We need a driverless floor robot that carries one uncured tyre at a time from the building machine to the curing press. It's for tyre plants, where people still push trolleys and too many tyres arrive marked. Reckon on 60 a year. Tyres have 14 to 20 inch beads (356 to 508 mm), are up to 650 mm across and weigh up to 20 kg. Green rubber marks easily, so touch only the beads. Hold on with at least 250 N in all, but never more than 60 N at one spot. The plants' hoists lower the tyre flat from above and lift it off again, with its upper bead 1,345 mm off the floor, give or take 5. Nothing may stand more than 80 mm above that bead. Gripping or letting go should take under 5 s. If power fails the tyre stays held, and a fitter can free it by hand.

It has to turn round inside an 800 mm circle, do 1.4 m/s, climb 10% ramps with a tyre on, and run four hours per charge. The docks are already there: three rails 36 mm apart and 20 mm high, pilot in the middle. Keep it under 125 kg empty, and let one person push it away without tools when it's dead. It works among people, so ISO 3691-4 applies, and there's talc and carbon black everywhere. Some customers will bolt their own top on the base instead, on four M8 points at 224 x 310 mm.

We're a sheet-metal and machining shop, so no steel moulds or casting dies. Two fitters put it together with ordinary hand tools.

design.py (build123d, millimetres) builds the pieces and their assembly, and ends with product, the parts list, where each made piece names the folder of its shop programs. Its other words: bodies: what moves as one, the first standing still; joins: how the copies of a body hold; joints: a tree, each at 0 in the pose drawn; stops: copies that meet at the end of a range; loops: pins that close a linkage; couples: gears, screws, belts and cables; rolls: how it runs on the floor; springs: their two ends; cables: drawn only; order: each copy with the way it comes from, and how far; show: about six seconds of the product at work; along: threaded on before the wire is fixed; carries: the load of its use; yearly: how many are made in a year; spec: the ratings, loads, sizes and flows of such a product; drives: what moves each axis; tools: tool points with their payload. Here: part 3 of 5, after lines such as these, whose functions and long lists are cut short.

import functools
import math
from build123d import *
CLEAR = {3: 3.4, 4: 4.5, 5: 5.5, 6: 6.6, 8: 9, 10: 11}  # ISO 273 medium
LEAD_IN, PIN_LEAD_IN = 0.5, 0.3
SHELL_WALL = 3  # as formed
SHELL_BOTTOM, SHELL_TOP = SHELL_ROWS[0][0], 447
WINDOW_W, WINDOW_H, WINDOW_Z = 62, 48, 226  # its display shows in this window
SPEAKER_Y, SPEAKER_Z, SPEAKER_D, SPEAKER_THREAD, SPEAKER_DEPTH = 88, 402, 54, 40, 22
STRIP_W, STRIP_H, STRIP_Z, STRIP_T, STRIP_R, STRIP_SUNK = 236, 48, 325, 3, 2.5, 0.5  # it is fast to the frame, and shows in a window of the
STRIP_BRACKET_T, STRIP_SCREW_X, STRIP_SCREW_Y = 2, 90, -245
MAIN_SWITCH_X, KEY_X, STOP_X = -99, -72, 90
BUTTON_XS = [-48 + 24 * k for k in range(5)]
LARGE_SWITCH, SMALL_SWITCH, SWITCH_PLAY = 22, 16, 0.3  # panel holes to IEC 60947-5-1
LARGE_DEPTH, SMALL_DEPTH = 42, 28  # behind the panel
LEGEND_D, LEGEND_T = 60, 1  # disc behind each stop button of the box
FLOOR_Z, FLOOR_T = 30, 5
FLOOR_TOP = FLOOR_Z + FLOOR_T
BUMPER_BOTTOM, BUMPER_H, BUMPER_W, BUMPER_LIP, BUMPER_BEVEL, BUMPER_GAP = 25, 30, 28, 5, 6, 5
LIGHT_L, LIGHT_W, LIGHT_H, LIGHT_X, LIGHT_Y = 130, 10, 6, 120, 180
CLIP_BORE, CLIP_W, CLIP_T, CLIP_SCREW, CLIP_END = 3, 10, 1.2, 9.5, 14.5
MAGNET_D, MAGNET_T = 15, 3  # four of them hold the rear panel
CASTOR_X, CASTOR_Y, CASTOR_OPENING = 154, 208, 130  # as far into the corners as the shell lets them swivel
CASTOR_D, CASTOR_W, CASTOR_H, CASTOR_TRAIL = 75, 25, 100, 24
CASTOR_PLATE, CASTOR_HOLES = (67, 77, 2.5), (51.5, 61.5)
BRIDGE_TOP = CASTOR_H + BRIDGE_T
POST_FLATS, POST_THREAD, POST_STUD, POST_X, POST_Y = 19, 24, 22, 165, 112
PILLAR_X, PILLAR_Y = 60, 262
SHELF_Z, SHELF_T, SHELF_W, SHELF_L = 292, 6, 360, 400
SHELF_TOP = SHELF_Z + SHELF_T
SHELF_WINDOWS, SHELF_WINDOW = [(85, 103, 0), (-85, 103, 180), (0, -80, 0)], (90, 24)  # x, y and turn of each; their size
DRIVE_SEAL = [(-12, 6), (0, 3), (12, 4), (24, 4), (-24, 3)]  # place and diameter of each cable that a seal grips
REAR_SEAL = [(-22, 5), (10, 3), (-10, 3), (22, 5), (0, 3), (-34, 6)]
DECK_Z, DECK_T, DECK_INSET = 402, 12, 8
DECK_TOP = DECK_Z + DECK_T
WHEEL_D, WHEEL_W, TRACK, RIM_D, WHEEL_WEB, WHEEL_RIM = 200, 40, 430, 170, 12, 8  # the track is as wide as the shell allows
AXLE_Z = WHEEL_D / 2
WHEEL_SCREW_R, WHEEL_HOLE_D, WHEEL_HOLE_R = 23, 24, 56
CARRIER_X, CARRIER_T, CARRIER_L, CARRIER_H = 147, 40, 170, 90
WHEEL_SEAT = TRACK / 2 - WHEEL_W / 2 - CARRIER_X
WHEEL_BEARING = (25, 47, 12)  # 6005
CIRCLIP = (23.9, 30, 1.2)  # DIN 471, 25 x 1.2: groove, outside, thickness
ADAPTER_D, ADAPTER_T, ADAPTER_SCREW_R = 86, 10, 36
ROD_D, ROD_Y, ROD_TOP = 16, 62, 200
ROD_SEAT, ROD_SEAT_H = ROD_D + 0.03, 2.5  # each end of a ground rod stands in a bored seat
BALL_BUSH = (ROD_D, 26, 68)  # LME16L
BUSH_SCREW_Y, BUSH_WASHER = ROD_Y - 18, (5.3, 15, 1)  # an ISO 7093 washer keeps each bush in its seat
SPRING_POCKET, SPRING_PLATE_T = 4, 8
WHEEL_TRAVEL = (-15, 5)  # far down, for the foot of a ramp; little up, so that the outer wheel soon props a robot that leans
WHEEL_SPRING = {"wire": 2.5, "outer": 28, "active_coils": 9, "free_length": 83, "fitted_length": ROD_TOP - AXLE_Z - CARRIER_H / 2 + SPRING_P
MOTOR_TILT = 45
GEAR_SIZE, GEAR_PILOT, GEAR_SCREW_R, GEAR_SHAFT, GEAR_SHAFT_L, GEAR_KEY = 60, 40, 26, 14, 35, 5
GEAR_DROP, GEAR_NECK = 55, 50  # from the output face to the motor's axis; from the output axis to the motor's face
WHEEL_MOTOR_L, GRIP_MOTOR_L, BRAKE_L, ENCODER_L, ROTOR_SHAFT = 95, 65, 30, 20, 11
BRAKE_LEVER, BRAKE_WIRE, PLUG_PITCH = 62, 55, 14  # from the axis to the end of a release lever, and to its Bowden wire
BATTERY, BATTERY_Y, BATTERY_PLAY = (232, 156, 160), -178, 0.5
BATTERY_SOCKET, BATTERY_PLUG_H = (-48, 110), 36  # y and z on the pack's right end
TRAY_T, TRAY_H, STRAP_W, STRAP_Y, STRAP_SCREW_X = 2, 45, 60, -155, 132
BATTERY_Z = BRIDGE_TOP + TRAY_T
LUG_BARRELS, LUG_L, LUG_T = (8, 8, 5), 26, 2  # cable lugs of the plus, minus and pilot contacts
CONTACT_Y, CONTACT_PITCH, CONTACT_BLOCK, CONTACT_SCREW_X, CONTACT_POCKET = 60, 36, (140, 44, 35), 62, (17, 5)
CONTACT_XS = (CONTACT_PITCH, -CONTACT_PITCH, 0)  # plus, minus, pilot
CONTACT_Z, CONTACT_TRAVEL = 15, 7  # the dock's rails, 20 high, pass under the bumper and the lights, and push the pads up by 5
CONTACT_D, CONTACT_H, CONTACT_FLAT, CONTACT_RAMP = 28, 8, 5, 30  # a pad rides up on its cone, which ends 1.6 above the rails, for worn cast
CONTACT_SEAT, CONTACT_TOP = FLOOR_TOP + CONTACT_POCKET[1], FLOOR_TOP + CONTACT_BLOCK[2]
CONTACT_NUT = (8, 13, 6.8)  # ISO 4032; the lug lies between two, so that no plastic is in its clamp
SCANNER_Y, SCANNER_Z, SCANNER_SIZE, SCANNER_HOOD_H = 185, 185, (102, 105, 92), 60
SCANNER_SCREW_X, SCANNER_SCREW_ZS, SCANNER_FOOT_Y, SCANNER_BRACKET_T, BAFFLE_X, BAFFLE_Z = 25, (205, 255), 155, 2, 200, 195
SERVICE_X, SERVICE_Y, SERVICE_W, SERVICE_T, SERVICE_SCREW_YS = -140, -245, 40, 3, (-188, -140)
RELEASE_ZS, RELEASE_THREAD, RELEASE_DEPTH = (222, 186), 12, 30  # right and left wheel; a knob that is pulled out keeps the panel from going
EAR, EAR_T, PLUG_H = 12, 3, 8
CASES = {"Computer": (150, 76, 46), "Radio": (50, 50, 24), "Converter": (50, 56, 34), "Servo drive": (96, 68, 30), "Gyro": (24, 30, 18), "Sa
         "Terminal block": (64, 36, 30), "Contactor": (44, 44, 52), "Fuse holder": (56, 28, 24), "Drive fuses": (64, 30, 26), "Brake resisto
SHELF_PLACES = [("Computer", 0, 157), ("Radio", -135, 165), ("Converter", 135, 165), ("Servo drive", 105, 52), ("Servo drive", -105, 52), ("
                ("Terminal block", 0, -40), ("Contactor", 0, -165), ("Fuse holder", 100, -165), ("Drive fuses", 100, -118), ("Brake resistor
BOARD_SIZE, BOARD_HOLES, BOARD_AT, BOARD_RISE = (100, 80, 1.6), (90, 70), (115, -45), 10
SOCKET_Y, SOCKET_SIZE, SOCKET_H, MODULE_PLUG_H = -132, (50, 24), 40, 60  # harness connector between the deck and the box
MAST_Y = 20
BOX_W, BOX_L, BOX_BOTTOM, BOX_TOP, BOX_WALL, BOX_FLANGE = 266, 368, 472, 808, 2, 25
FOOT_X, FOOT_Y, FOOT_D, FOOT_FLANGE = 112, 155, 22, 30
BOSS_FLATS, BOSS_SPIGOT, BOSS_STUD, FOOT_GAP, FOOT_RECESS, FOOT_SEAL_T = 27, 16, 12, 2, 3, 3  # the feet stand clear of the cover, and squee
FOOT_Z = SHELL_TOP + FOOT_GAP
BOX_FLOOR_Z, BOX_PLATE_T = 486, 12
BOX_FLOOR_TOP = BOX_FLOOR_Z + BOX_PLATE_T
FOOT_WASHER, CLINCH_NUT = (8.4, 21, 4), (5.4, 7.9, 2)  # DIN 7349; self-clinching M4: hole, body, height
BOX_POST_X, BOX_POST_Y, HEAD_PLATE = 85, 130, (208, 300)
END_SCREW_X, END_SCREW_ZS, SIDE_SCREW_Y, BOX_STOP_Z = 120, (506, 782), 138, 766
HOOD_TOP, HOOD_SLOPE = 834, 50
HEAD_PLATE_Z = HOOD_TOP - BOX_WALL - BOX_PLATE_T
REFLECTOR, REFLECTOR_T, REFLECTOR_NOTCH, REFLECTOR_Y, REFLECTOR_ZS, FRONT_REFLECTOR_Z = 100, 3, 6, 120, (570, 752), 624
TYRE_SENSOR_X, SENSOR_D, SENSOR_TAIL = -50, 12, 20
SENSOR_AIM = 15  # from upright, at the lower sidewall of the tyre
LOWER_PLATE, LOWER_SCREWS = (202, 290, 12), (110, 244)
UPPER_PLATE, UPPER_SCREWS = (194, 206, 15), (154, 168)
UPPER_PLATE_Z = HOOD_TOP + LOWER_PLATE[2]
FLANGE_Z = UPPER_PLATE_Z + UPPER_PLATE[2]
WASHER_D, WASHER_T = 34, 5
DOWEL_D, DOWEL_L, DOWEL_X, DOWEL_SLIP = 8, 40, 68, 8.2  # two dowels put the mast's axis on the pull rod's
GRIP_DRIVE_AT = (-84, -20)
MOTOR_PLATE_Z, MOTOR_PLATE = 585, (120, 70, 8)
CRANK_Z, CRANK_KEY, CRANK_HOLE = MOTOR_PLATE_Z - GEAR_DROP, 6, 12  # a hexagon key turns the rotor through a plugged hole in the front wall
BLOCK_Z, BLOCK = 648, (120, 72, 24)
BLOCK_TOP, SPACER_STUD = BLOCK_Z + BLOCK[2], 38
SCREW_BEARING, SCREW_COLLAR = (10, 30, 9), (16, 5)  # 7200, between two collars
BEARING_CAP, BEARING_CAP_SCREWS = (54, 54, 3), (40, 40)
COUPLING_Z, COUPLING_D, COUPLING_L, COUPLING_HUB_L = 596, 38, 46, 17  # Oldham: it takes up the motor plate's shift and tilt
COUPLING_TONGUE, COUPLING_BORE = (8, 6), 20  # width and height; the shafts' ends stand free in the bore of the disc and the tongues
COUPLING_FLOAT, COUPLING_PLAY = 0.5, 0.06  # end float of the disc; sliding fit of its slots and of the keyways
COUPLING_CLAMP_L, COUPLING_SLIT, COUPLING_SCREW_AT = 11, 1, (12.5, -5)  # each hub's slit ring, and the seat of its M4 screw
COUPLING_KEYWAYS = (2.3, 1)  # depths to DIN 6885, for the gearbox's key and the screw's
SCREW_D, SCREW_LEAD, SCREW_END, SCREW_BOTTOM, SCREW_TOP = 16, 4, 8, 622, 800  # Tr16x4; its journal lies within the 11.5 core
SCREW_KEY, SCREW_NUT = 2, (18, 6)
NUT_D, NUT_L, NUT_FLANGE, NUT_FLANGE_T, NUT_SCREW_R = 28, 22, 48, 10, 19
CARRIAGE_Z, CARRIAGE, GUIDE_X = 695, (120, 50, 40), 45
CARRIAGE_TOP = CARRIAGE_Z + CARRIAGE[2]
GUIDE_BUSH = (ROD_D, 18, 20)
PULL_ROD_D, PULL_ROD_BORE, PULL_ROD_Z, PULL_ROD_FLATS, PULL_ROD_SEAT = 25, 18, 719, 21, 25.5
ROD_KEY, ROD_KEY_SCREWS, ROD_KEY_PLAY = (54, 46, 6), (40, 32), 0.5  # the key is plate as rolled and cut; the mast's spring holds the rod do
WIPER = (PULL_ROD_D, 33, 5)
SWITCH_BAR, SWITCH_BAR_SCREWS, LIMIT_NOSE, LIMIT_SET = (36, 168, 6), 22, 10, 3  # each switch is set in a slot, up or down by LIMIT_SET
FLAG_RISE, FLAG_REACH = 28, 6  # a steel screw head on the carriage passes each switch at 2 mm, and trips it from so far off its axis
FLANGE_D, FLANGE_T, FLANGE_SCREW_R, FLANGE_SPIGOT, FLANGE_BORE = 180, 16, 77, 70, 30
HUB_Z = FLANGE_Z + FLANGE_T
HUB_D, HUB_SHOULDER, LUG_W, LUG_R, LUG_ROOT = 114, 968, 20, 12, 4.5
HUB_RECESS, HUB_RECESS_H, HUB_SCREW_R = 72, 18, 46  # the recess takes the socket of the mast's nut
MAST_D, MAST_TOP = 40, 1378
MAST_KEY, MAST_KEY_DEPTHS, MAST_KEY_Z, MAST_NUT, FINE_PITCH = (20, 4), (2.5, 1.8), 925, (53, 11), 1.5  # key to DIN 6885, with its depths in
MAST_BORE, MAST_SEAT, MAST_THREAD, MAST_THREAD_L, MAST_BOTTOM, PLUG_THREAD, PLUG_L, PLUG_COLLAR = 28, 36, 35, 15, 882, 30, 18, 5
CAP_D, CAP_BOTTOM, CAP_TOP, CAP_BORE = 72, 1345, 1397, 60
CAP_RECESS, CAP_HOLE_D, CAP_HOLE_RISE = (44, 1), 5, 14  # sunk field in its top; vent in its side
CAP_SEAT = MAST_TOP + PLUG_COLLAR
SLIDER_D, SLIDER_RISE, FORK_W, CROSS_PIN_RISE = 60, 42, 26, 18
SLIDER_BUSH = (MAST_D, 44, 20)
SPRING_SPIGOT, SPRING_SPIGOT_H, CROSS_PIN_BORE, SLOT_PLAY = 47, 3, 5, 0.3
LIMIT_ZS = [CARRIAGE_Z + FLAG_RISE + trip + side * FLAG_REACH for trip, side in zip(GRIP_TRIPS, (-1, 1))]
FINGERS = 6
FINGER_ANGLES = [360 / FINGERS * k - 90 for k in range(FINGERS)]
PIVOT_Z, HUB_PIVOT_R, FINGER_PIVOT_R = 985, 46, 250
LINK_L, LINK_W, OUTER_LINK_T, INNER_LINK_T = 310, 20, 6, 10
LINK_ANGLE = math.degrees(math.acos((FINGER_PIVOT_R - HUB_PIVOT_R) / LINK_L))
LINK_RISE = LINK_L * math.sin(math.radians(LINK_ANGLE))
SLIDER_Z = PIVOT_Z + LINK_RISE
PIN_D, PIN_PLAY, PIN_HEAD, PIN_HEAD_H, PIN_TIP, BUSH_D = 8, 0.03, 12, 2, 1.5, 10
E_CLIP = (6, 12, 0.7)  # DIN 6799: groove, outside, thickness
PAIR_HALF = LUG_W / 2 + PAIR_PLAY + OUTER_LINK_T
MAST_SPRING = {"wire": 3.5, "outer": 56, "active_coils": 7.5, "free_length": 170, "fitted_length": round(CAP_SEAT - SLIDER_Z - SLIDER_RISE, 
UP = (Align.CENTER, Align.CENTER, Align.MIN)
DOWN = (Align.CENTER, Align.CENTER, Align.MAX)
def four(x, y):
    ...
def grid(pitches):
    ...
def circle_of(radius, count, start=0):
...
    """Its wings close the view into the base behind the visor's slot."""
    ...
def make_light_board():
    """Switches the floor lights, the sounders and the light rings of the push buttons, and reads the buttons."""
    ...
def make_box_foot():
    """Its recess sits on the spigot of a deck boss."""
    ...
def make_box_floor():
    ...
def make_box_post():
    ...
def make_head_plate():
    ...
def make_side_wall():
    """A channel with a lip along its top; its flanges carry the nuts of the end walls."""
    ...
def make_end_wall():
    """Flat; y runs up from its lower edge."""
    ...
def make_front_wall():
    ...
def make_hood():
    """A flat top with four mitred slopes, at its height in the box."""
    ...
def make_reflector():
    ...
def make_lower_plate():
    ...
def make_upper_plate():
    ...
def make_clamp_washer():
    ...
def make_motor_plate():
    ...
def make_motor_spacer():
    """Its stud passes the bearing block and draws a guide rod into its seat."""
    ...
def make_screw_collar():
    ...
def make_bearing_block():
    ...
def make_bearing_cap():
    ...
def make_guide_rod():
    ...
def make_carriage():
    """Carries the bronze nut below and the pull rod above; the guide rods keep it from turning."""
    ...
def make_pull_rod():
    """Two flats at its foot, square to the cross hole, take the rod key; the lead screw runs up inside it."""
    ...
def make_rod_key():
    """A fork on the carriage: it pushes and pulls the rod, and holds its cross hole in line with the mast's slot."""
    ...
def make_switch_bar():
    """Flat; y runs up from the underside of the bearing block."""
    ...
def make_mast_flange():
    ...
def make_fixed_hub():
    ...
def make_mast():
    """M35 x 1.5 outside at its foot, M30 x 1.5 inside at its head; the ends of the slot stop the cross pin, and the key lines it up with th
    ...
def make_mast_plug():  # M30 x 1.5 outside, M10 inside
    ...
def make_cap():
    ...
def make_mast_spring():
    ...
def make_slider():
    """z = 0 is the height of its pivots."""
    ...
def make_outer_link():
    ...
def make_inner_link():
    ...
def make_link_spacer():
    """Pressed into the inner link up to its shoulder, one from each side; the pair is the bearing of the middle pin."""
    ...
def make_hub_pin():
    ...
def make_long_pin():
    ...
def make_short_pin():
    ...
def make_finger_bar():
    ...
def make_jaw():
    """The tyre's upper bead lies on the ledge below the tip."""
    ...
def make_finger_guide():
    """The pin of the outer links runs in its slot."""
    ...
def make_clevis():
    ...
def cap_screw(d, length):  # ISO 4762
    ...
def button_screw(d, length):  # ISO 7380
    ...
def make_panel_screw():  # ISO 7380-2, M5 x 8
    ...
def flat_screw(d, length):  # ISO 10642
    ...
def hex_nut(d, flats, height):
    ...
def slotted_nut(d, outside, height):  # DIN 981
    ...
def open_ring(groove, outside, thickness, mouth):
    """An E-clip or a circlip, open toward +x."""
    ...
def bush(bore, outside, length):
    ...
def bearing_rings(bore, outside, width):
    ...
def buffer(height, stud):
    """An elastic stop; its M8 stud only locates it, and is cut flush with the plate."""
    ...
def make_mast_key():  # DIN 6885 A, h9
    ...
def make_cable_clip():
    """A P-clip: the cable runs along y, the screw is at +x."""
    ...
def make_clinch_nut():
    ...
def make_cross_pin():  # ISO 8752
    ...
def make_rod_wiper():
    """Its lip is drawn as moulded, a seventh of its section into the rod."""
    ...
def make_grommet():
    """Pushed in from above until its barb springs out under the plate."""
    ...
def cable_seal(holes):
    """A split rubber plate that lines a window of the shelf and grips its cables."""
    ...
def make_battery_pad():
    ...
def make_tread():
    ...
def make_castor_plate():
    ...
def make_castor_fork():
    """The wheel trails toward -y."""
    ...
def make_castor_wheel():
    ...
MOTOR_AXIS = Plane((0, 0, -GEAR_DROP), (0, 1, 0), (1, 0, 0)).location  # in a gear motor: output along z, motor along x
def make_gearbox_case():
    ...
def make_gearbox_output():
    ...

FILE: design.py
def make_gearbox_input():
    """This and the parts of the motor are drawn along the motor's axis."""
    return turned([(0, 11), (10.5, 11), (17, 17.5), (17, 19.9), (8.5, 19.9), (8.5, GEAR_NECK - 1), (ROTOR_SHAFT / 2, GEAR_NECK - 1), (ROTOR_SHAFT / 2, 30), (0, 30)], 0)


def motor_stator(length):
    with BuildPart() as stator:
        with BuildSketch(Plane.XY.offset(GEAR_NECK)):
            RectangleRounded(GEAR_SIZE, GEAR_SIZE, 9)
        extrude(amount=length)
        with Locations((0, 0, GEAR_NECK + 10)):
            Cylinder(16, length - 20, align=UP, mode=Mode.SUBTRACT)
        Hole(ROTOR_SHAFT / 2 + 0.05)
        with Locations((0, GEAR_SIZE / 2, GEAR_NECK + length - 20)):  # plug
            Box(20, 2 * PLUG_H, 20)
    return stator.part


def motor_rotor(length, key=0):
    """key: its tail comes through the encoder, and has a hexagon socket so large."""
    shaft, start, end = ROTOR_SHAFT / 2, GEAR_NECK + 10.1, GEAR_NECK + length - 10.1
    tail = GEAR_NECK + length + BRAKE_L + ENCODER_L - (0 if key else 4)
    with BuildPart() as rotor:
        add(turned([(0, 30), (shaft, 30), (shaft, start), (15.5, start), (15.5, end), (shaft, end), (shaft, tail), (0, tail)], 0))
        if key:
            with BuildSketch(Plane.XY.offset(tail)):
                RegularPolygon(key / 2, 6, major_radius=False)
            extrude(amount=-1.5 * key, mode=Mode.SUBTRACT)
    return rotor.part


def brake_body(plugs):
    with BuildPart() as brake:
        add(ring(ROTOR_SHAFT + 0.2, 56, BRAKE_L))
        with Locations((0, GEAR_SIZE / 2, BRAKE_L / 2)), GridLocations(PLUG_PITCH, 0, plugs, 1):
            Box(12, 2 * PLUG_H, 12)
    return brake.part

def make_wheel_brake():
    """A Bowden wire draws its lever toward the abutment, and it springs back; the second plug is that of the switch on its armature."""
    with BuildPart() as brake:
        add(brake_body(2))
        with Locations((0, -BRAKE_LEVER, 0), (0, -BRAKE_LEVER, BRAKE_L - 6)):  # abutment and lever
            Box(12, BRAKE_LEVER - 26, 4, align=(Align.CENTER, Align.MIN, Align.MIN))
        with Locations((0, -BRAKE_WIRE, 0)):
            Cylinder(0.8, BRAKE_L, align=UP)
    return brake.part


def make_grip_brake():
    """Its hand lever springs back when it is let go."""
    with BuildPart() as brake:
        add(brake_body(1))
        with Locations(facing((0, -BRAKE_LEVER, BRAKE_L / 2), (0, 1, 0))):
            add(turned([(0, 0), (7, 0), (7, 16), (3, 16), (3, BRAKE_LEVER - 26), (0, BRAKE_LEVER - 26)], 2))
    return brake.part


def make_encoder(plugs=1, hollow=False):
    with BuildPart() as encoder:
        add(ring(0, 44, ENCODER_L))
        Cylinder(ROTOR_SHAFT / 2 + 0.1, ENCODER_L - (0 if hollow else 3), align=UP, mode=Mode.SUBTRACT)
        with Locations((0, GEAR_SIZE / 2 + PLUG_H, ENCODER_L / 2)), GridLocations(PLUG_PITCH, 0, plugs, 1):
            Box(12, 20, 12, align=(Align.CENTER, Align.MAX, Align.CENTER))
    return encoder.part


def make_crank_plug():
    """Its barb springs out behind the wall."""
    shank, barb = CRANK_HOLE / 2 - 0.05, CRANK_HOLE / 2 + 0.35
    with BuildPart() as plug:
        add(turned([(shank - 1.1, -9.5), (shank - 0.5, -9.5), (barb, -BOX_WALL - 0.6), (shank, -BOX_WALL), (shank, 0), (7.75, 0), (7.75, 1.2), (0, 1.5), (0, 0), (shank - 1.1, 0)], 0))
        with Locations((0, 0, -0.8)), PolarLocations(shank, 4):
            Box(4, 1.5, 10, align=DOWN, mode=Mode.SUBTRACT)
    return plug.part


def make_lead_screw():
    """With its ends as sold: a keyed stub, M10 x 1 and a journal; z as in the box."""
    end, journal, thread_from, shoulder = SCREW_END / 2, SCREW_BEARING[0] / 2, COUPLING_Z + COUPLING_L, BLOCK_TOP + SCREW_COLLAR[1]
    with BuildPart() as spindle:
        add(turned([(0, SCREW_BOTTOM), (end, SCREW_BOTTOM), (end, thread_from), (journal, thread_from), (journal, shoulder), (SCREW_D / 2, shoulder), (SCREW_D / 2, SCREW_TOP), (0, SCREW_TOP)], 0))
        with BuildSketch(Plane.XZ):
            with Locations((0, SCREW_BOTTOM + 10)):
                SlotOverall(16, SCREW_KEY - 0.04, rotation=90)
        extrude(amount=-end - 0.8)
    return spindle.part


def make_lead_nut():
    with BuildPart() as nut:
        bore = SCREW_D / 2 + 0.05
        add(turned([(bore, -NUT_FLANGE_T), (NUT_FLANGE / 2, -NUT_FLANGE_T), (NUT_FLANGE / 2, 0), (NUT_D / 2 - 0.02, 0), (NUT_D / 2 - 0.02, NUT_L), (bore, NUT_L)]))
        with PolarLocations(NUT_SCREW_R, 4, 45):
            Hole(CLEAR[5] / 2)
    return nut.part


def coupling_screw_seat():
    """On a hub: the screw crosses the slit."""
    return facing((*COUPLING_SCREW_AT, COUPLING_CLAMP_L / 2), (0, -1, 0))


def coupling_hub(bore, key, keyway, tongue_turn):
    """A keyed clamp hub; z runs from its outer end to its tongue."""
    width, height = COUPLING_TONGUE
    with BuildPart() as hub:
        with Locations(Pos(0, 0, COUPLING_HUB_L) * Rot(0, 0, tongue_turn)):
            Box(COUPLING_D, width, height, align=UP)
        chamfer(hub.edges().group_by(Axis.Z)[-1].group_by(SortBy.LENGTH)[-1], LEAD_IN)
        Cylinder(COUPLING_D / 2 - LEAD_IN, COUPLING_L, align=UP, mode=Mode.INTERSECT)
        Hole(COUPLING_BORE / 2, COUPLING_L)
        add(ring(bore, COUPLING_D, COUPLING_HUB_L))
        Box(key + COUPLING_PLAY, bore / 2 + keyway, COUPLING_HUB_L, align=(Align.CENTER, Align.MIN, Align.MIN), mode=Mode.SUBTRACT)
        Box(COUPLING_D, COUPLING_SLIT, COUPLING_CLAMP_L, align=(Align.MIN, Align.CENTER, Align.MIN), mode=Mode.SUBTRACT)
        with Locations((0, 0, COUPLING_CLAMP_L)):  # a cross slit frees the jaw under the screw's head
            Box(COUPLING_D, COUPLING_D, COUPLING_SLIT, align=(Align.CENTER, Align.MAX, Align.MIN), mode=Mode.SUBTRACT)
        with Locations(coupling_screw_seat()):
            Cylinder(8 / 2, COUPLING_D, align=UP, mode=Mode.SUBTRACT)
            drilled(CLEAR[4], -COUPLING_SCREW_AT[1])
            drilled(4, COUPLING_D)
    return hub.part


def make_coupling():
    """The driving half, on the gearbox's shaft; its tongue lies square to the key."""
    return coupling_hub(GEAR_SHAFT, GEAR_KEY, COUPLING_KEYWAYS[0], 0)


def make_coupling_driven_hub():
    """It seats on the shoulder of the lead screw's stub."""
    return coupling_hub(SCREW_END, SCREW_KEY, COUPLING_KEYWAYS[1], 90)


def make_coupling_disc():
    """It slides on both tongues, in two slots square to each other, and so passes on torque only."""
    width, height = COUPLING_TONGUE
    thickness, depth = COUPLING_L - 2 * COUPLING_HUB_L - COUPLING_FLOAT, height + COUPLING_FLOAT
    with BuildPart() as disc:
        add(ring(COUPLING_BORE, COUPLING_D, thickness))
        Box(COUPLING_D, width + COUPLING_PLAY, depth, align=UP, mode=Mode.SUBTRACT)
        with Locations((0, 0, thickness)):
            Box(width + COUPLING_PLAY, COUPLING_D, depth, align=DOWN, mode=Mode.SUBTRACT)
    return disc.part


def battery_socket():
    """On the pack: z points out of its right end, y up."""
    return Plane((BATTERY[0] / 2, *BATTERY_SOCKET), (0, 1, 0), (1, 0, 0)).location


def make_battery():
    """A closed case round the cells, their manager and their fuse; its poles lie deep in a keyed socket."""
    length, width, height = BATTERY
    with BuildPart() as pack:
        Box(length, width, height, align=UP)
        fillet(pack.edges(), 4)
        with BuildSketch(battery_socket()):
            add(plug_nose())
        extrude(amount=-14, mode=Mode.SUBTRACT)
        with BuildSketch(Plane.YZ):  # recessed handle in its rear face
            with Locations((-width / 2, height - 60)):
                Polygon((0, 0), (30, 0), (30, 45), (10, 45), (10, 28), (0, 28), align=None)
        extrude(amount=50, both=True, mode=Mode.SUBTRACT)
    return pack.part


def cable_lug(d, sleeve):
    """A ring tongue for a stud of diameter d; the barrel, sleeve across, points to +x."""
    with BuildPart() as lug:
        with BuildSketch():
            Circle(d + 0.5)
            Rectangle(LUG_L - 10, sleeve - 1, align=(Align.MIN, Align.CENTER))
            Circle(d / 2 + 0.2, mode=Mode.SUBTRACT)
        extrude(amount=LUG_T)
        with Locations(facing((LUG_L, 0, sleeve / 2 + 0.1), (1, 0, 0))):
            Cylinder(sleeve / 2, 14, align=DOWN)
    return lug.part


@functools.cache
def case(name):
    """A unit of the control gear: two screw ears, a row of plugs along its -y edge (some have a second along the other), and fins on those that run warm."""
    length, width, height = CASES[name]
    with BuildPart() as unit:
        with BuildSketch():
            RectangleRounded(length + 2 * EAR, min(width, 30), 3)
            with Locations(*ears(name)):
                Circle(CLEAR[4] / 2, mode=Mode.SUBTRACT)
        extrude(amount=EAR_T)
        with BuildSketch():
            RectangleRounded(length, width, 12 if name == "Contactor" else 2)
        extrude(amount=height)
        with Locations(*[(0, row * (width / 2 - 10), height) for row in ((-1, 1) if name in ("Safety controller", "Terminal block") else (-1,))]):
            Box(length - 8, 14, PLUG_H, align=UP)
        if name in ("Computer", "Servo drive", "Converter", "Stabiliser"):
            with Locations((0, 10, height)), GridLocations(8, 0, length // 8 - 1, 1):
                Box(2.5, width - 24, PLUG_H - 2, align=UP)
    return unit.part


def make_scanner():
    """Hung upside down: the display is above the window. y = 0 is its back."""
    width, depth, height = SCANNER_SIZE
    with BuildPart() as body:
        with BuildSketch():
            add(rounded([(-width / 2, 0, 4), (width / 2, 0, 4), (width / 2, depth, 30), (-width / 2, depth, 30)]))
        extrude(amount=height)
        with Locations((0, depth, WINDOW_Z - SCANNER_Z)):
            Box(34, 3, 30, mode=Mode.SUBTRACT)
        with Locations(*[facing((side * SCANNER_SCREW_X, 0, z - SCANNER_Z), (0, -1, 0)) for side in (1, -1) for z in SCANNER_SCREW_ZS]):
            drilled(5, 10)
    return body.part


def make_scanner_window():
    return turned([(0, -SCANNER_HOOD_H), (36, -SCANNER_HOOD_H), (47, -8), (47, 0), (0, 0)], 0)


def make_light():
    with BuildPart() as strip:
        Box(LIGHT_W, LIGHT_L, LIGHT_H, align=DOWN)
        fillet(strip.edges().filter_by(Axis.Y).group_by(Axis.Z)[0], 3)
    return strip.part


def make_speaker():
    with BuildPart() as speaker:
        add(turned([(0, -SPEAKER_DEPTH), (SPEAKER_THREAD / 2 - 4, -SPEAKER_DEPTH), (SPEAKER_THREAD / 2, -16), (SPEAKER_THREAD / 2, 0), (SPEAKER_D / 2, 0), (SPEAKER_D / 2 - 2, 3), (0, 4)], 0))
        for radius in (6, 12, 18):  # grille
            with Locations((0, 0, 2)):
                add(ring(2 * radius, 2 * radius + 5, 3, 0), mode=Mode.SUBTRACT)
    return speaker.part


def panel_part(d, depth, head):
    """A threaded barrel behind the panel, and head in front of it."""
    return turned([(0, -depth), (d / 2, -depth), (d / 2, 0), *head], 0)


def make_stop_body():
    return panel_part(LARGE_SWITCH, LARGE_DEPTH, [(23, 0), (23, 2), (15, 3), (15, 9), (0, 9)])


def make_stop_head():
    return turned([(0, 9), (9, 9), (9, 13), (15, 14), (15, 21), (11, 25), (0, 26)], 0)


def make_push_button():
    return panel_part(SMALL_SWITCH, SMALL_DEPTH, [(9.5, 0), (9.5, 1.2), (8.5, 2), (6.5, 2), (6.5, 1.5), (6, 1.5), (6, 2.5), (0, 2.5)])


def make_key_switch():
    with BuildPart() as switch:
        add(panel_part(SMALL_SWITCH, SMALL_DEPTH, [(9.5, 0), (9.5, 3), (6, 5), (0, 5)]))
        with Locations((0, 0, 5)):
            Box(2.5, 14, 16, align=UP)
    return switch.part


def make_main_switch():
    with BuildPart() as switch:
        add(panel_part(LARGE_SWITCH, LARGE_DEPTH, [(15, 0), (15, 6), (12, 8), (0, 8)]))
        with Locations((0, 0, 8)):
            Box(7, 24, 9, align=UP)
    return switch.part


def make_release_knob():
    """Pulled by 15 and turned, it holds its brake open."""
    return panel_part(RELEASE_THREAD, RELEASE_DEPTH, [(9, 0), (9, 4), (5, 4), (5, 13), (13, 16), (13, 22), (0, 24)])


def make_charge_socket():
    """Its sleeves lie deep in a keyed well."""
    with BuildPart() as socket:
        add(panel_part(LARGE_SWITCH, SMALL_DEPTH, [(14, 0), (14, 4), (9, 4), (9, -4), (0, -4)]))
        with Locations((0, 0, -4)), PolarLocations(5, 3):
            drilled(3, 10)
        with Locations((-9, 0, 0)):
            Box(3, 3, 8, mode=Mode.SUBTRACT)
    return socket.part


def make_tyre_sensor():
    """Its head is clamped in a ball seat, and looks up at the tyre."""
    with BuildPart() as sensor:
        add(panel_part(SENSOR_D, SENSOR_TAIL, [(11, 0), (11, 7), (8, 11), (0, 11)]))
        with Locations(Pos(0, 0, 6) * Rot(SENSOR_AIM - HOOD_SLOPE, 0, 0)):
            Cylinder(SENSOR_D / 2, 15, align=UP)
    return sensor.part


def make_limit_switch():
    """z = 0 is the outer face of the switch bar; the sensing end points to -z."""
    return turned([(0, -LIMIT_NOSE), (SENSOR_D / 2, -LIMIT_NOSE), (SENSOR_D / 2, 0), (9, 0), (9, 4), (SENSOR_D / 2, 4), (SENSOR_D / 2, SENSOR_TAIL), (0, SENSOR_TAIL)], 0)


def make_socket():
    length, width = SOCKET_SIZE
    with BuildPart() as socket:
        with BuildSketch():
            RectangleRounded(length + 2 * EAR, width, 3)
            with GridLocations(length + EAR, 0, 2, 1):
                Circle(CLEAR[4] / 2, mode=Mode.SUBTRACT)
        extrude(amount=EAR_T)
        with BuildSketch():
            RectangleRounded(length, width, 4)
        extrude(amount=SOCKET_H)
        with BuildSketch(Plane.XY.offset(SOCKET_H)):
            add(plug_nose())
        extrude(amount=-14, mode=Mode.SUBTRACT)
    return socket.part


def plug_nose(tight=0):
    """One bevelled corner keys the plug."""
    x, y = SOCKET_SIZE[0] / 2 - 4 + tight, SOCKET_SIZE[1] / 2 - 4 + tight
    return rounded([(-x, -y, 2), (x, -y, 2), (x, y - 5, 0), (x - 5, y, 0), (-x, y, 2)])


def make_plug(hood):
    with BuildPart() as plug:
        with BuildSketch():
            RectangleRounded(*SOCKET_SIZE, 4)
        extrude(amount=hood)
        extrude(plug_nose(0.02), amount=-13)
    return plug.part


def make_standoff():
    with BuildPart() as standoff:
        with BuildSketch():
            RegularPolygon(2.75, 6, major_radius=False)
        extrude(amount=BOARD_RISE)
        Cylinder(1.5, SHELF_T, align=DOWN)
        with Locations((0, 0, BOARD_RISE)):
            drilled(3, 7)
    return standoff.part


# ---------------------------------------------------------------- places
FLIP = Rot(180, 0, 0)
SIDES = (1, -1)  # right, left
ENDS = (Location(), Rot(0, 0, 180))  # front, rear
CARRIERS = [Plane((side * CARRIER_X, 0, AXLE_Z), (0, side, 0), (side, 0, 0)).location for side in SIDES]
AXLES = [carrier * Rot(0, 0, 90 - side * (90 - MOTOR_TILT)) for carrier, side in zip(CARRIERS, SIDES)]
WHEEL_GEARS = [axle * Pos(0, 0, -ADAPTER_T) for axle in AXLES]
WHEEL_MOTORS = [gear * MOTOR_AXIS * Rot(0, 0, 180) for gear in WHEEL_GEARS]
WHEEL_BRAKES = [motor * Pos(0, 0, GEAR_NECK + WHEEL_MOTOR_L) for motor in WHEEL_MOTORS]
RODS = [(side * ROD_X, end * ROD_Y) for side in SIDES for end in SIDES]
CASTORS = [(side * CASTOR_X, end * CASTOR_Y) for end in SIDES for side in SIDES]
MAST = Pos(0, MAST_Y, 0)
GRIP_GEAR = MAST * Pos(0, 0, MOTOR_PLATE_Z) * Rot(0, 0, 90)
GRIP_MOTOR = GRIP_GEAR * MOTOR_AXIS
COUPLING_HUBS = [MAST * Pos(0, 0, COUPLING_Z), MAST * Pos(0, 0, COUPLING_Z + COUPLING_L) * Rot(0, 180, 0)]  # driving, driven
GRIP_DRIVE = MAST * Pos(*GRIP_DRIVE_AT, BOX_FLOOR_TOP) * Rot(0, 0, 90)
STRIP = facet_plane().offset(-STRIP_SUNK - STRIP_T).location
LEGENDS = [MAST * facing((side * BOX_W / 2, 0, BOX_STOP_Z), (side, 0, 0)) for side in SIDES]
STOPS = [STRIP * Pos(STOP_X, 0, STRIP_T)] + [legend * Pos(0, 0, LEGEND_T) for legend in LEGENDS]
SPEAKERS = [on_wall(wall, SPEAKER_Y, SPEAKER_Z) for wall in ("right", "left")]
END_WALLS = [MAST * end * Plane((0, BOX_L / 2 - BOX_WALL, BOX_BOTTOM), (-1, 0, 0), (0, 1, 0)).location for end in ENDS]
SWITCH_BAR_AT = MAST * Plane((0, -BLOCK[1] / 2, BLOCK_Z), (1, 0, 0), (0, -1, 0)).location
LIMITS = [SWITCH_BAR_AT * Pos(0, z - BLOCK_Z, SWITCH_BAR[2]) for z in LIMIT_ZS]
BATTERY_AT = Pos(0, BATTERY_Y, BATTERY_Z)
BATTERY_PLUG = BATTERY_AT * battery_socket()
CONTACTS = [(x, CONTACT_Y) for x in CONTACT_XS]
CONTACT_LUGS = [Pos(x, y, CONTACT_TOP + CONTACT_NUT[2]) * Rot(0, 0, -90) for x, y in CONTACTS]
MAGNETS = [place * bracket_face(kind) for kind in BRACKETS for place, spot in zip(bracket_places(kind), BRACKETS[kind]) if spot[0] == "rear"]
SEALS = [Pos(x, y, SHELF_Z) * Rot(0, 0, turn) for x, y, turn in SHELF_WINDOWS]
BUSH_SCREWS = [(side * ROD_X, end * BUSH_SCREW_Y) for side in SIDES for end in SIDES]
ARMS = [MAST * Rot(0, 0, angle) for angle in FINGER_ANGLES]
FINGER_AT = [arm * Pos(FINGER_PIVOT_R, 0, PIVOT_Z) for arm in ARMS]
CROSSING_R, CROSSING_Z = (HUB_PIVOT_R + FINGER_PIVOT_R) / 2, PIVOT_Z + LINK_RISE / 2
HUB_PINS, CROSS_PINS, GUIDE_PINS, FORK_PINS, CLEVIS_PINS = (
    [arm * Pos(radius, 0, z) * Rot(-90, 0, 0) for arm in ARMS]
    for radius, z in ((HUB_PIVOT_R, PIVOT_Z), (CROSSING_R, CROSSING_Z), (FINGER_PIVOT_R, SLIDER_Z), (HUB_PIVOT_R, SLIDER_Z), (FINGER_PIVOT_R, PIVOT_Z)))


def level(spots, z, turn=Location(), frame=Location()):
    """Places at one height; turn=FLIP for screws that go in from below."""
    return [frame * Pos(x, y, z) * turn for x, y in spots]


def on_shelf(name):
    return [Pos(x, y, SHELF_TOP) for kind, x, y in SHELF_PLACES if kind == name]


def clips(pins, grip, ends=(0,)):
    """E-clips, pushed down into their grooves."""
    return [at * Rot(0, end, 0) * Pos(0, 0, grip / 2 + 0.07) * Rot(0, 0, 90) for at in pins for end in ends]


def each(places, piece):
    return [place * piece for place in places]


if __name__ == "__main__":
    wheel_inner, wheel_outer = bearing_rings(*WHEEL_BEARING)
    screw_inner, screw_outer = bearing_rings(*SCREW_BEARING)
    e_clip = open_ring(*E_CLIP, 5.3)
    gearbox_case, gearbox_output, gearbox_input = make_gearbox_case(), make_gearbox_output(), make_gearbox_input()
    wheel_bearings = [carrier * Pos(0, 0, z) for carrier in CARRIERS for z in (0, 2 * WHEEL_BEARING[2])]
    screw_bearings = [MAST * Pos(0, 0, BLOCK_TOP - k * SCREW_BEARING[2]) for k in (1, 2)]
    washers = level(grid(LOWER_SCREWS), UPPER_PLATE_Z, frame=MAST) + level(grid(UPPER_SCREWS), FLANGE_Z, frame=MAST)
    behind_strip = lambda x, height: STRIP * Pos(x, 0, -STRIP_BRACKET_T - height)
    assembly = Compound(children=[
        Pos(0, 0, FLOOR_Z) * make_floor_plate(),  # Floor plate-1
        *each([end * Pos(0, 0, BUMPER_BOTTOM) for end in ENDS], make_bumper()),  # Bumper
        *each(level(RIM_SCREWS, FLOOR_Z, FLIP), button_screw(5, 16)),  # Bumper screw
        *each(LIGHTS, make_light()),  # Floor light
        *each(LIGHT_LEADS, make_grommet()),  # Grommet
        *each(DISTRIBUTORS, case("Light distributor")),  # Light distributor
        *each([at for unit in DISTRIBUTORS for at in level(ears("Light distributor"), EAR_T, frame=unit)], button_screw(4, 8)),  # Distributor screw
        *each(CLIPS, make_cable_clip()),  # Cable clip
        *each(level(CLIP_SCREWS, FLOOR_TOP + 2 * CLIP_T + 0.2), button_screw(4, 8)),  # Cable clip screw
        *each(bracket_places("Low bracket"), make_low_bracket()),  # Low bracket
        *each(bracket_places("Seam bracket"), make_seam_bracket()),  # Seam bracket
        *each(level(bracket_screws("Low bracket", "Seam bracket"), FLOOR_Z, FLIP), button_screw(5, 10)),  # Bracket screw
        Pos(0, CONTACT_Y, FLOOR_TOP) * make_contact_block(),  # Contact block-1
        *each(level(CONTACTS, CONTACT_TOP), make_charging_contact()),  # Charging contact
        *each(level(CONTACTS, CONTACT_Z + CONTACT_H), make_contact_spring()),  # Contact spring
        *each(CONTACT_LUGS[:2], cable_lug(8, LUG_BARRELS[0])),  # Contact lug
        CONTACT_LUGS[2] * cable_lug(8, LUG_BARRELS[2]),  # Pilot lug-1
        *each([lug * Pos(0, 0, z) for z in (-CONTACT_NUT[2], LUG_T) for lug in CONTACT_LUGS], hex_nut(*CONTACT_NUT)),  # Contact nut
        *each([Pos(side * CONTACT_SCREW_X, CONTACT_Y, CONTACT_TOP) for side in SIDES], cap_screw(5, 40)),  # Contact block screw
        *each(level(four(POST_X, POST_Y) + four(PILLAR_X, PILLAR_Y), FLOOR_TOP), make_pillar()),  # Pillar
        *each(level(four(POST_X, POST_Y) + four(PILLAR_X, PILLAR_Y), FLOOR_Z, FLIP), button_screw(8, 20)),  # Pillar screw
        *each([end * Pos(0, 0, CASTOR_H) for end in ENDS], make_castor_bridge()),  # Castor bridge
        *each(level(CASTORS, CASTOR_H), make_castor_plate()),  # Castor plate
        *each(level(CASTORS, CASTOR_H), make_castor_fork()),  # Castor fork
        *each([Pos(x, y - CASTOR_TRAIL, CASTOR_D / 2) * Rot(0, 90, 0) for x, y in CASTORS], make_castor_wheel()),  # Castor wheel
        *each(level([(x + u, y + v) for x, y in CASTORS for u, v in grid(CASTOR_HOLES)], CASTOR_H - CASTOR_PLATE[2], FLIP), button_screw(8, 10)),  # Castor screw
        *each(bracket_places("Visor bracket"), make_visor_bracket()),  # Visor bracket
        *each(bracket_places("Corner hanger"), make_corner_hanger()),  # Corner hanger
        *each(level(bracket_screws("Visor bracket", "Corner hanger"), BRIDGE_TOP), button_screw(5, 16)),  # Bridge bracket screw
        *each(level(four(PILLAR_X, PILLAR_Y), BRIDGE_TOP), flat_screw(8, 25)),  # Bridge screw
        *each(level(four(POST_X, POST_Y), BRIDGE_TOP), make_frame_post()),  # Frame post
        # drive modules
        *each(level(RODS, FLOOR_TOP - ROD_SEAT_H), make_suspension_rod()),  # Suspension rod
        *each(level(RODS, FLOOR_Z, FLIP) + level(RODS, ROD_TOP + SPRING_PLATE_T), button_screw(8, 20)),  # Rod screw
        *each([Pos(side * ROD_X, 0, FLOOR_TOP) for side in SIDES], buffer(AXLE_Z - CARRIER_H / 2 + WHEEL_TRAVEL[0] - FLOOR_TOP, FLOOR_T)),  # Rebound buffer
        *each([Pos(side * ROD_X, 0, ROD_TOP) * FLIP for side in SIDES], buffer(ROD_TOP - AXLE_Z - CARRIER_H / 2 - WHEEL_TRAVEL[1], SPRING_PLATE_T)),  # Bump buffer
        *each([Pos(side * ROD_X, 0, ROD_TOP) for side in SIDES], make_spring_plate()),  # Spring plate
        *each(level(RODS, ROD_TOP - WHEEL_SPRING["fitted_length"]), make_wheel_spring()),  # Wheel spring
        *each(CARRIERS, make_carrier()),  # Carrier
        *each(level(RODS, AXLE_Z - CARRIER_H / 2), bush(*BALL_BUSH)),  # Ball bush
        *each(level(BUSH_SCREWS, AXLE_Z - CARRIER_H / 2, FLIP), ring(*BUSH_WASHER, 0)),  # Bush washer
        *each(level(BUSH_SCREWS, AXLE_Z - CARRIER_H / 2 - BUSH_WASHER[2], FLIP), button_screw(5, 10)),  # Bush screw
        *each(wheel_bearings, wheel_outer),  # Wheel bearing outer ring
        *each(wheel_bearings, wheel_inner),  # Wheel bearing inner ring
        *each([carrier * Pos(0, 0, WHEEL_BEARING[2]) for carrier in CARRIERS], make_bearing_spacer()),  # Bearing spacer
        *each(AXLES, make_axle()),  # Axle
        *each([axle * Pos(0, 0, -CIRCLIP[2] - 0.05) for axle in AXLES], open_ring(*CIRCLIP, 3)),  # Axle circlip
        *each([axle * Pos(0, 0, WHEEL_SEAT) for axle in AXLES], make_wheel()),  # Wheel
        *each([axle * Pos(0, 0, WHEEL_SEAT) for axle in AXLES], make_tread()),  # Tread
        *each([at for axle in AXLES for at in level(circle_of(WHEEL_SCREW_R, 6), WHEEL_SEAT + WHEEL_WEB, frame=axle)], cap_screw(6, 18)),  # Wheel screw
        *each(WHEEL_GEARS, make_adapter()),  # Adapter
        *each([at for gear in WHEEL_GEARS for at in level(ADAPTER_SCREWS, 0, FLIP, gear)], cap_screw(6, 20)),  # Adapter screw
        *each([at for gear in WHEEL_GEARS for at in level(circle_of(GEAR_SCREW_R, 4, 45), ADAPTER_T - 5.5, frame=gear)], cap_screw(5, 12)),  # Wheel gearbox screw
        *each(WHEEL_GEARS, gearbox_case),  # Wheel gearbox case
        *each(WHEEL_GEARS, gearbox_output),  # Wheel gearbox output
        *each(WHEEL_MOTORS, gearbox_input),  # Wheel gearbox input
        *each(WHEEL_MOTORS, motor_stator(WHEEL_MOTOR_L)),  # Wheel motor stator
        *each(WHEEL_MOTORS, motor_rotor(WHEEL_MOTOR_L)),  # Wheel motor rotor
        *each(WHEEL_BRAKES, make_wheel_brake()),  # Wheel brake
        *each([brake * Pos(0, 0, BRAKE_L) for brake in WHEEL_BRAKES], make_encoder(2)),  # Wheel encoder
        # battery and scanner
        Pos(0, BATTERY_Y, BRIDGE_TOP) * make_battery_tray(),  # Battery tray-1
        BATTERY_AT * make_battery(),  # Battery-1
        BATTERY_PLUG * make_plug(BATTERY_PLUG_H),  # Battery plug-1
        Pos(0, STRAP_Y, BATTERY_Z + BATTERY[2]) * make_battery_pad(),  # Battery pad-1
        Pos(0, STRAP_Y, BATTERY_Z) * make_battery_strap(),  # Battery strap-1
        *each([Pos(side * STRAP_SCREW_X, STRAP_Y, BATTERY_Z + TRAY_T) for side in SIDES], cap_screw(6, 10)),  # Strap screw
        Pos(0, SCANNER_Y, BRIDGE_TOP) * make_scanner_bracket(),  # Scanner bracket-1
        Pos(0, SCANNER_Y, SCANNER_Z) * make_scanner(),  # Scanner-1
        Pos(0, SCANNER_Y + SCANNER_SIZE[1] - 50, SCANNER_Z) * make_scanner_window(),  # Scanner window-1
        *each([facing((side * SCANNER_SCREW_X, SCANNER_Y - SCANNER_BRACKET_T, z), (0, -1, 0)) for side in SIDES for z in SCANNER_SCREW_ZS], button_screw(5, 10)),  # Scanner screw
        *each([Pos(side * SCANNER_SCREW_X, SCANNER_FOOT_Y, BRIDGE_TOP + SCANNER_BRACKET_T) for side in SIDES], cap_screw(6, 10)),  # Scanner bracket screw
        # shelf and deck
        Pos(0, 0, SHELF_Z) * make_shelf(),  # Shelf-1
        *each(SEALS[:2], cable_seal(DRIVE_SEAL)),  # Drive cable seal
        SEALS[2] * cable_seal(REAR_SEAL),  # Rear cable seal-1
        Location() * make_service_bracket(),  # Service bracket-1
        *each(level(SERVICE_SCREWS, SHELF_Z - SERVICE_T, FLIP), button_screw(5, 8)),  # Service bracket screw

        *each(RELEASES, make_release_knob()),  # Release knob
        *each([at * Pos(0, 0, -SERVICE_T - 3) for at in RELEASES], hex_nut(RELEASE_THREAD, 17, 3)),  # Release nut
        CHARGE_SOCKET * make_charge_socket(),  # Charge socket-1
        CHARGE_SOCKET * Pos(0, 0, -SERVICE_T - 5) * slotted_nut(LARGE_SWITCH, 29, 5),  # Charge socket nut-1
        *each(on_shelf("Computer"), case("Computer")),  # Computer
        *each(on_shelf("Radio"), case("Radio")),  # Radio
        *each(on_shelf("Converter"), case("Converter")),  # Converter
        *each(on_shelf("Servo drive") + [GRIP_DRIVE], case("Servo drive")),  # Servo drive
        *each(on_shelf("Gyro"), case("Gyro")),  # Gyro
        *each(on_shelf("Safety controller"), case("Safety controller")),  # Safety controller
        *each(on_shelf("Terminal block"), case("Terminal block")),  # Terminal block
        *each(on_shelf("Contactor"), case("Contactor")),  # Contactor
        *each(on_shelf("Fuse holder"), case("Fuse holder")),  # Fuse holder
        *each(on_shelf("Drive fuses"), case("Drive fuses")),  # Drive fuses
        *each(on_shelf("Brake resistor"), case("Brake resistor")),  # Brake resistor
        *each(on_shelf("Stabiliser"), case("Stabiliser")),  # Stabiliser
        *each(level([spot for unit in SHELF_PLACES for spot in ears(*unit)], SHELF_TOP + EAR_T), button_screw(4, 8)),  # Case screw
        *each(level(grid(BOARD_HOLES), SHELF_TOP, frame=Pos(*BOARD_AT)), make_standoff()),  # Standoff
        Pos(*BOARD_AT, SHELF_TOP + BOARD_RISE) * make_light_board(),  # Light board-1
        *each(level(grid(BOARD_HOLES), SHELF_TOP + BOARD_RISE + BOARD_SIZE[2], frame=Pos(*BOARD_AT)), button_screw(3, 6)),  # Board screw
        *each(level(four(POST_X, POST_Y), SHELF_TOP), make_deck_spacer()),  # Deck spacer
        Pos(0, 0, DECK_Z) * make_deck(),  # Deck-1
        *each(level(four(POST_X, POST_Y), DECK_TOP), cap_screw(8, 30)),  # Deck screw
        *each(bracket_places("Long hanger"), make_long_hanger()),  # Long hanger
        *each(bracket_places("Short hanger"), make_short_hanger()),  # Short hanger
        *each(level(bracket_screws("Long hanger", "Short hanger"), DECK_TOP), button_screw(5, 18)),  # Hanger screw
        Pos(0, SOCKET_Y, DECK_TOP) * make_socket(),  # Module socket-1
        *each([Pos(side * (SOCKET_SIZE[0] + EAR) / 2, SOCKET_Y, DECK_TOP + EAR_T) for side in SIDES], button_screw(4, 10)),  # Socket screw
        Pos(0, SOCKET_Y, DECK_TOP + SOCKET_H) * make_plug(MODULE_PLUG_H),  # Module plug-1
        *each(level(FEET, DECK_TOP), make_deck_boss()),  # Deck boss
        # shell
        Location() * make_top_cover(),  # Top cover-1
        Location() * make_right_panel(),  # Right panel-1
        Location() * make_left_panel(),  # Left panel-1
        Location() * make_rear_panel(),  # Rear panel-1
        *each(MAGNETS, ring(0, MAGNET_D, MAGNET_T, 0.2)),  # Panel magnet
        Location() * make_visor(),  # Visor-1
        Location() * make_chin(),  # Chin-1
        *each([on_wall(wall, y, z) for wall in ("right", "left") for y, z in SIDE_SPOTS + VISOR_SPOTS], make_panel_screw()),  # Panel screw
        *each(CHIN_SCREWS, make_panel_screw()),  # Chin screw
        *each(SPEAKERS, make_speaker()),  # Speaker
        *each([at * Pos(0, 0, -SHELL_WALL - 5.4) for at in SPEAKERS], ring(SPEAKER_THREAD, SPEAKER_THREAD + 9, 5)),  # Speaker nut
        Location() * make_strip_bracket(),  # Strip bracket-1
        *each(level(STRIP_SCREWS, DECK_Z - STRIP_BRACKET_T, FLIP), button_screw(5, 12)),  # Strip bracket screw
        STRIP * make_control_strip(),  # Control strip-1
        STRIP * Pos(MAIN_SWITCH_X, 0, STRIP_T) * make_main_switch(),  # Main switch-1
        STRIP * Pos(KEY_X, 0, STRIP_T) * make_key_switch(),  # Key switch-1
        *each([STRIP * Pos(x, 0, STRIP_T) for x in BUTTON_XS], make_push_button()),  # Push button
        *each(LEGENDS, ring(LARGE_SWITCH + SWITCH_PLAY, LEGEND_D, LEGEND_T, 0)),  # Stop legend
        *each(STOPS, make_stop_body()),  # Stop button
        *each(STOPS, make_stop_head()),  # Stop button head
        *each([behind_strip(x, 3) for x in (KEY_X, *BUTTON_XS)], hex_nut(SMALL_SWITCH, 19, 3)),  # Small switch nut
        *each([behind_strip(x, 5) for x in (MAIN_SWITCH_X, STOP_X)] + [at * Pos(0, 0, -BOX_WALL - 5) for at in LEGENDS], slotted_nut(LARGE_SWITCH, 29, 5)),  # Large switch nut
        # box
        *each(level(FEET, SHELL_TOP), ring(BOSS_SPIGOT, FOOT_FLANGE - 2, FOOT_SEAL_T, 0)),  # Foot seal
        *each(level(FEET, FOOT_Z), make_box_foot()),  # Box foot
        MAST * Pos(0, 0, BOX_FLOOR_Z) * make_box_floor(),  # Box floor-1
        *each(level(FEET, BOX_FLOOR_TOP), ring(*FOOT_WASHER, 0)),  # Foot washer
        *each(level(FEET, BOX_FLOOR_TOP + FOOT_WASHER[2]), cap_screw(8, 70)),  # Foot screw
        *each(level(four(BOX_POST_X, BOX_POST_Y), BOX_FLOOR_TOP, frame=MAST), make_box_post()),  # Box post
        *each(level(four(BOX_POST_X, BOX_POST_Y), BOX_FLOOR_Z, FLIP, MAST), cap_screw(8, 30)),  # Box post screw
        *each(level(ears("Servo drive"), EAR_T, frame=GRIP_DRIVE), button_screw(4, 10)),  # Grip drive screw
        MAST * Pos(0, 0, HEAD_PLATE_Z) * make_head_plate(),  # Head plate-1
        *each(level(four(BOX_POST_X, BOX_POST_Y) + [(GUIDE_X, 0), (-GUIDE_X, 0)], HEAD_PLATE_Z + BOX_PLATE_T, frame=MAST), flat_screw(8, 30)),  # Head plate screw
        MAST * Pos(0, 0, HEAD_PLATE_Z + BOX_PLATE_T - WIPER[2]) * make_rod_wiper(),  # Rod wiper-1
        *each(level(DOWELS, HEAD_PLATE_Z, frame=MAST), ring(0, DOWEL_D, DOWEL_L, 0.8)),  # Dowel
        *each([MAST * end * Pos(0, 0, BOX_BOTTOM) for end in ENDS], make_side_wall()),  # Side wall
        *each([MAST * facing((x, y, BOX_FLOOR_Z + BOX_PLATE_T / 2), (x, 0, 0)) for x, y in four(BOX_W / 2, SIDE_SCREW_Y)], button_screw(5, 12)),  # Side wall screw
        END_WALLS[0] * make_front_wall(),  # Front wall-1
        END_WALLS[0] * Pos(0, CRANK_Z - BOX_BOTTOM, BOX_WALL) * make_crank_plug(),  # Crank plug-1
        END_WALLS[1] * make_end_wall(),  # End wall-1
        *each([wall * Pos(side * END_SCREW_X, z - BOX_BOTTOM, BOX_WALL) for wall in END_WALLS for side in SIDES for z in END_SCREW_ZS], button_screw(4, 6)),  # End wall screw
        *each([MAST * end * facing((END_SCREW_X, way * (BOX_L / 2 - 2 * BOX_WALL), z), (0, -way, 0)) for end in ENDS for way in SIDES for z in END_SCREW_ZS], make_clinch_nut()),  # Clinch nut
        *each([MAST * Plane((side * BOX_W / 2, REFLECTOR_Y, z), (0, 1, 0), (side, 0, 0)).location for side in SIDES for z in REFLECTOR_ZS] + [END_WALLS[0] * Pos(0, FRONT_REFLECTOR_Z - BOX_BOTTOM, BOX_WALL)], make_reflector()),  # Reflector
        MAST * make_hood(),  # Hood-1
        MAST * tyre_sensor_place() * make_tyre_sensor(),  # Tyre sensor-1
        *each([at * Pos(0, 0, -depth - 3) for at, depth in ((MAST * tyre_sensor_place(), BOX_WALL), *[(limit, SWITCH_BAR[2]) for limit in LIMITS])], hex_nut(SENSOR_D, 17, 3)),  # Sensor nut
        MAST * Pos(0, 0, HOOD_TOP) * make_lower_plate(),  # Lower plate-1
        *each([MAST * Pos(0, 0, HOOD_TOP) * at for at in EDGE_SCREWS], button_screw(5, 8)),  # Edge screw
        MAST * Pos(0, 0, UPPER_PLATE_Z) * make_upper_plate(),  # Upper plate-1
        *each(washers, make_clamp_washer()),  # Clamp washer
        *each([at * Pos(0, 0, WASHER_T) for at in washers], flat_screw(6, 30)),  # Plate screw
        # screw actuator
        GRIP_GEAR * gearbox_case,  # Grip gearbox case-1
        GRIP_GEAR * gearbox_output,  # Grip gearbox output-1
        GRIP_MOTOR * gearbox_input,  # Grip gearbox input-1
        GRIP_MOTOR * motor_stator(GRIP_MOTOR_L),  # Grip motor stator-1
        GRIP_MOTOR * motor_rotor(GRIP_MOTOR_L, CRANK_KEY),  # Grip motor rotor-1
        GRIP_MOTOR * Pos(0, 0, GEAR_NECK + GRIP_MOTOR_L) * make_grip_brake(),  # Grip brake-1
        GRIP_MOTOR * Pos(0, 0, GEAR_NECK + GRIP_MOTOR_L + BRAKE_L) * make_encoder(hollow=True),  # Grip encoder-1
        MAST * Pos(0, 0, MOTOR_PLATE_Z) * make_motor_plate(),  # Motor plate-1
        *each(level(circle_of(GEAR_SCREW_R, 4, 45), MOTOR_PLATE[2], frame=GRIP_GEAR), cap_screw(5, 16)),  # Grip gearbox screw
        *each([MAST * Pos(side * GUIDE_X, 0, BLOCK_Z) * FLIP for side in SIDES], make_motor_spacer()),  # Motor spacer
        *each([MAST * Pos(side * GUIDE_X, 0, MOTOR_PLATE_Z) * FLIP for side in SIDES], cap_screw(8, 25)),  # Motor plate screw
        COUPLING_HUBS[0] * make_coupling(),  # Coupling-1
        COUPLING_HUBS[0] * Pos(0, 0, COUPLING_HUB_L) * make_coupling_disc(),  # Coupling disc-1
        COUPLING_HUBS[1] * make_coupling_driven_hub(),  # Coupling driven hub-1
        *each([hub * coupling_screw_seat() for hub in COUPLING_HUBS], cap_screw(4, 16)),  # Coupling screw
        MAST * Pos(0, 0, BLOCK_Z) * make_bearing_block(),  # Bearing block-1
        *each(screw_bearings, screw_outer),  # Screw bearing outer ring
        *each(screw_bearings, screw_inner),  # Screw bearing inner ring
        MAST * Pos(0, 0, BLOCK_TOP) * make_bearing_cap(),  # Bearing cap-1
        *each(level(grid(BEARING_CAP_SCREWS), BLOCK_TOP + BEARING_CAP[2], frame=MAST), button_screw(4, 10)),  # Bearing cap screw
        *each([MAST * Pos(0, 0, BLOCK_TOP), screw_bearings[1] * Pos(0, 0, -SCREW_COLLAR[1])], make_screw_collar()),  # Screw collar
        screw_bearings[1] * Pos(0, 0, -SCREW_COLLAR[1] - SCREW_NUT[1]) * slotted_nut(SCREW_BEARING[0], *SCREW_NUT),  # Screw lock nut-1
        MAST * make_lead_screw(),  # Lead screw-1
        MAST * Pos(0, 0, CARRIAGE_Z) * make_lead_nut(),  # Lead nut-1
        *each(level(circle_of(NUT_SCREW_R, 4, 45), CARRIAGE_Z - NUT_FLANGE_T, FLIP, MAST), cap_screw(5, 20)),  # Lead nut screw
        MAST * Pos(0, 0, CARRIAGE_Z) * make_carriage(),  # Carriage-1
        MAST * facing((0, -CARRIAGE[1] / 2, CARRIAGE_Z + FLAG_RISE), (0, -1, 0)) * cap_screw(5, 6),  # Flag screw-1
        *each([MAST * Pos(side * GUIDE_X, 0, CARRIAGE_Z) for side in SIDES], bush(*GUIDE_BUSH)),  # Guide bush
        *each([MAST * Pos(side * GUIDE_X, 0, BLOCK_TOP - ROD_SEAT_H) for side in SIDES], make_guide_rod()),  # Guide rod
        MAST * Pos(0, 0, PULL_ROD_Z) * make_pull_rod(),  # Pull rod-1
        MAST * Pos(0, 0, CARRIAGE_TOP) * make_rod_key(),  # Rod key-1
        *each(level(grid(ROD_KEY_SCREWS), CARRIAGE_TOP + ROD_KEY[2], frame=MAST), flat_screw(4, 16)),  # Rod key screw
        SWITCH_BAR_AT * make_switch_bar(),  # Switch bar-1
        *each([SWITCH_BAR_AT * Pos(side * SWITCH_BAR_SCREWS / 2, BLOCK[2] / 2, SWITCH_BAR[2]) for side in SIDES], cap_screw(5, 16)),  # Switch bar screw
        *each(LIMITS, make_limit_switch()),  # Limit switch
        # mast
        MAST * Pos(0, 0, FLANGE_Z) * make_mast_flange(),  # Mast flange-1
        *each(level(circle_of(FLANGE_SCREW_R, 12, 15), HUB_Z, frame=MAST), cap_screw(6, 30)),  # Flange screw
        MAST * Pos(0, 0, HUB_Z) * make_fixed_hub(),  # Fixed hub-1
        *each(level(circle_of(HUB_SCREW_R, FINGERS), FLANGE_Z, FLIP, MAST), flat_screw(6, 30)),  # Hub screw
        MAST * Pos(0, 0, MAST_BOTTOM) * make_mast(),  # Mast-1
        MAST * Plane((MAST_SEAT / 2 - MAST_KEY_DEPTHS[0], 0, MAST_KEY_Z), (0, 0, 1), (1, 0, 0)).location * make_mast_key(),  # Mast key-1
        MAST * Pos(0, 0, HUB_Z + HUB_RECESS_H - MAST_NUT[1]) * slotted_nut(MAST_THREAD, *MAST_NUT),  # Mast nut-1
        MAST * Pos(0, 0, SLIDER_Z) * make_slider(),  # Slider-1
        *each([MAST * Pos(0, 0, SLIDER_Z + z) for z in (-LUG_R, SLIDER_RISE + SPRING_SPIGOT_H - SLIDER_BUSH[2])], bush(*SLIDER_BUSH)),  # Slider bush
        MAST * Plane((-SLIDER_D / 2, 0, SLIDER_Z + CROSS_PIN_RISE), (0, 1, 0), (1, 0, 0)).location * make_cross_pin(),  # Cross pin-1
        MAST * Pos(0, 0, CAP_SEAT - MAST_SPRING["fitted_length"]) * make_mast_spring(),  # Mast spring-1
        MAST * Pos(0, 0, MAST_TOP) * make_mast_plug(),  # Mast plug-1
        MAST * Pos(0, 0, CAP_BOTTOM) * make_cap(),  # Cap-1
        MAST * Pos(0, 0, CAP_TOP - CAP_RECESS[1]) * flat_screw(10, 35),  # Cap screw-1
        # scissors and fingers
        *each([at * Pos(0, 0, side * (PAIR_HALF - OUTER_LINK_T / 2)) * Rot(0, 0, -LINK_ANGLE) for at in CROSS_PINS for side in SIDES], make_outer_link()),  # Outer link
        *each([at * Rot(0, 0, LINK_ANGLE) for at in CROSS_PINS], make_inner_link()),  # Inner link
        *each([at * Rot(0, end, 0) * Pos(0, 0, PAIR_HALF - OUTER_LINK_T) for at in HUB_PINS for end in (0, 180)], bush(PIN_D, BUSH_D, OUTER_LINK_T)),  # Outer link bush
        *each([at * Pos(0, 0, -INNER_LINK_T / 2) for pins in zip(FORK_PINS, CLEVIS_PINS) for at in pins], bush(PIN_D, BUSH_D, INNER_LINK_T)),  # Inner link bush
        *each([at * Rot(0, end, 0) * Pos(0, 0, INNER_LINK_T / 2) for at in CROSS_PINS for end in (0, 180)], make_link_spacer()),  # Link spacer
        *each(HUB_PINS, make_hub_pin()),  # Hub pin
        *each(CROSS_PINS + GUIDE_PINS, make_long_pin()),  # Long pin
        *each(FORK_PINS + CLEVIS_PINS, make_short_pin()),  # Short pin
        *each(clips(HUB_PINS, 2 * PAIR_HALF, (0, 180)), e_clip),  # Hub pin clip
        *each(clips(CROSS_PINS + GUIDE_PINS, 2 * PAIR_HALF), e_clip),  # Long pin clip
        *each(clips(FORK_PINS + CLEVIS_PINS, FORK_W), e_clip),  # Short pin clip
        *each(FINGER_AT, make_finger_bar()),  # Finger bar
        *each(FINGER_AT, make_finger_guide()),  # Finger guide
        *each(FINGER_AT, make_clevis()),  # Clevis
        *each(FINGER_AT, make_jaw()),  # Jaw
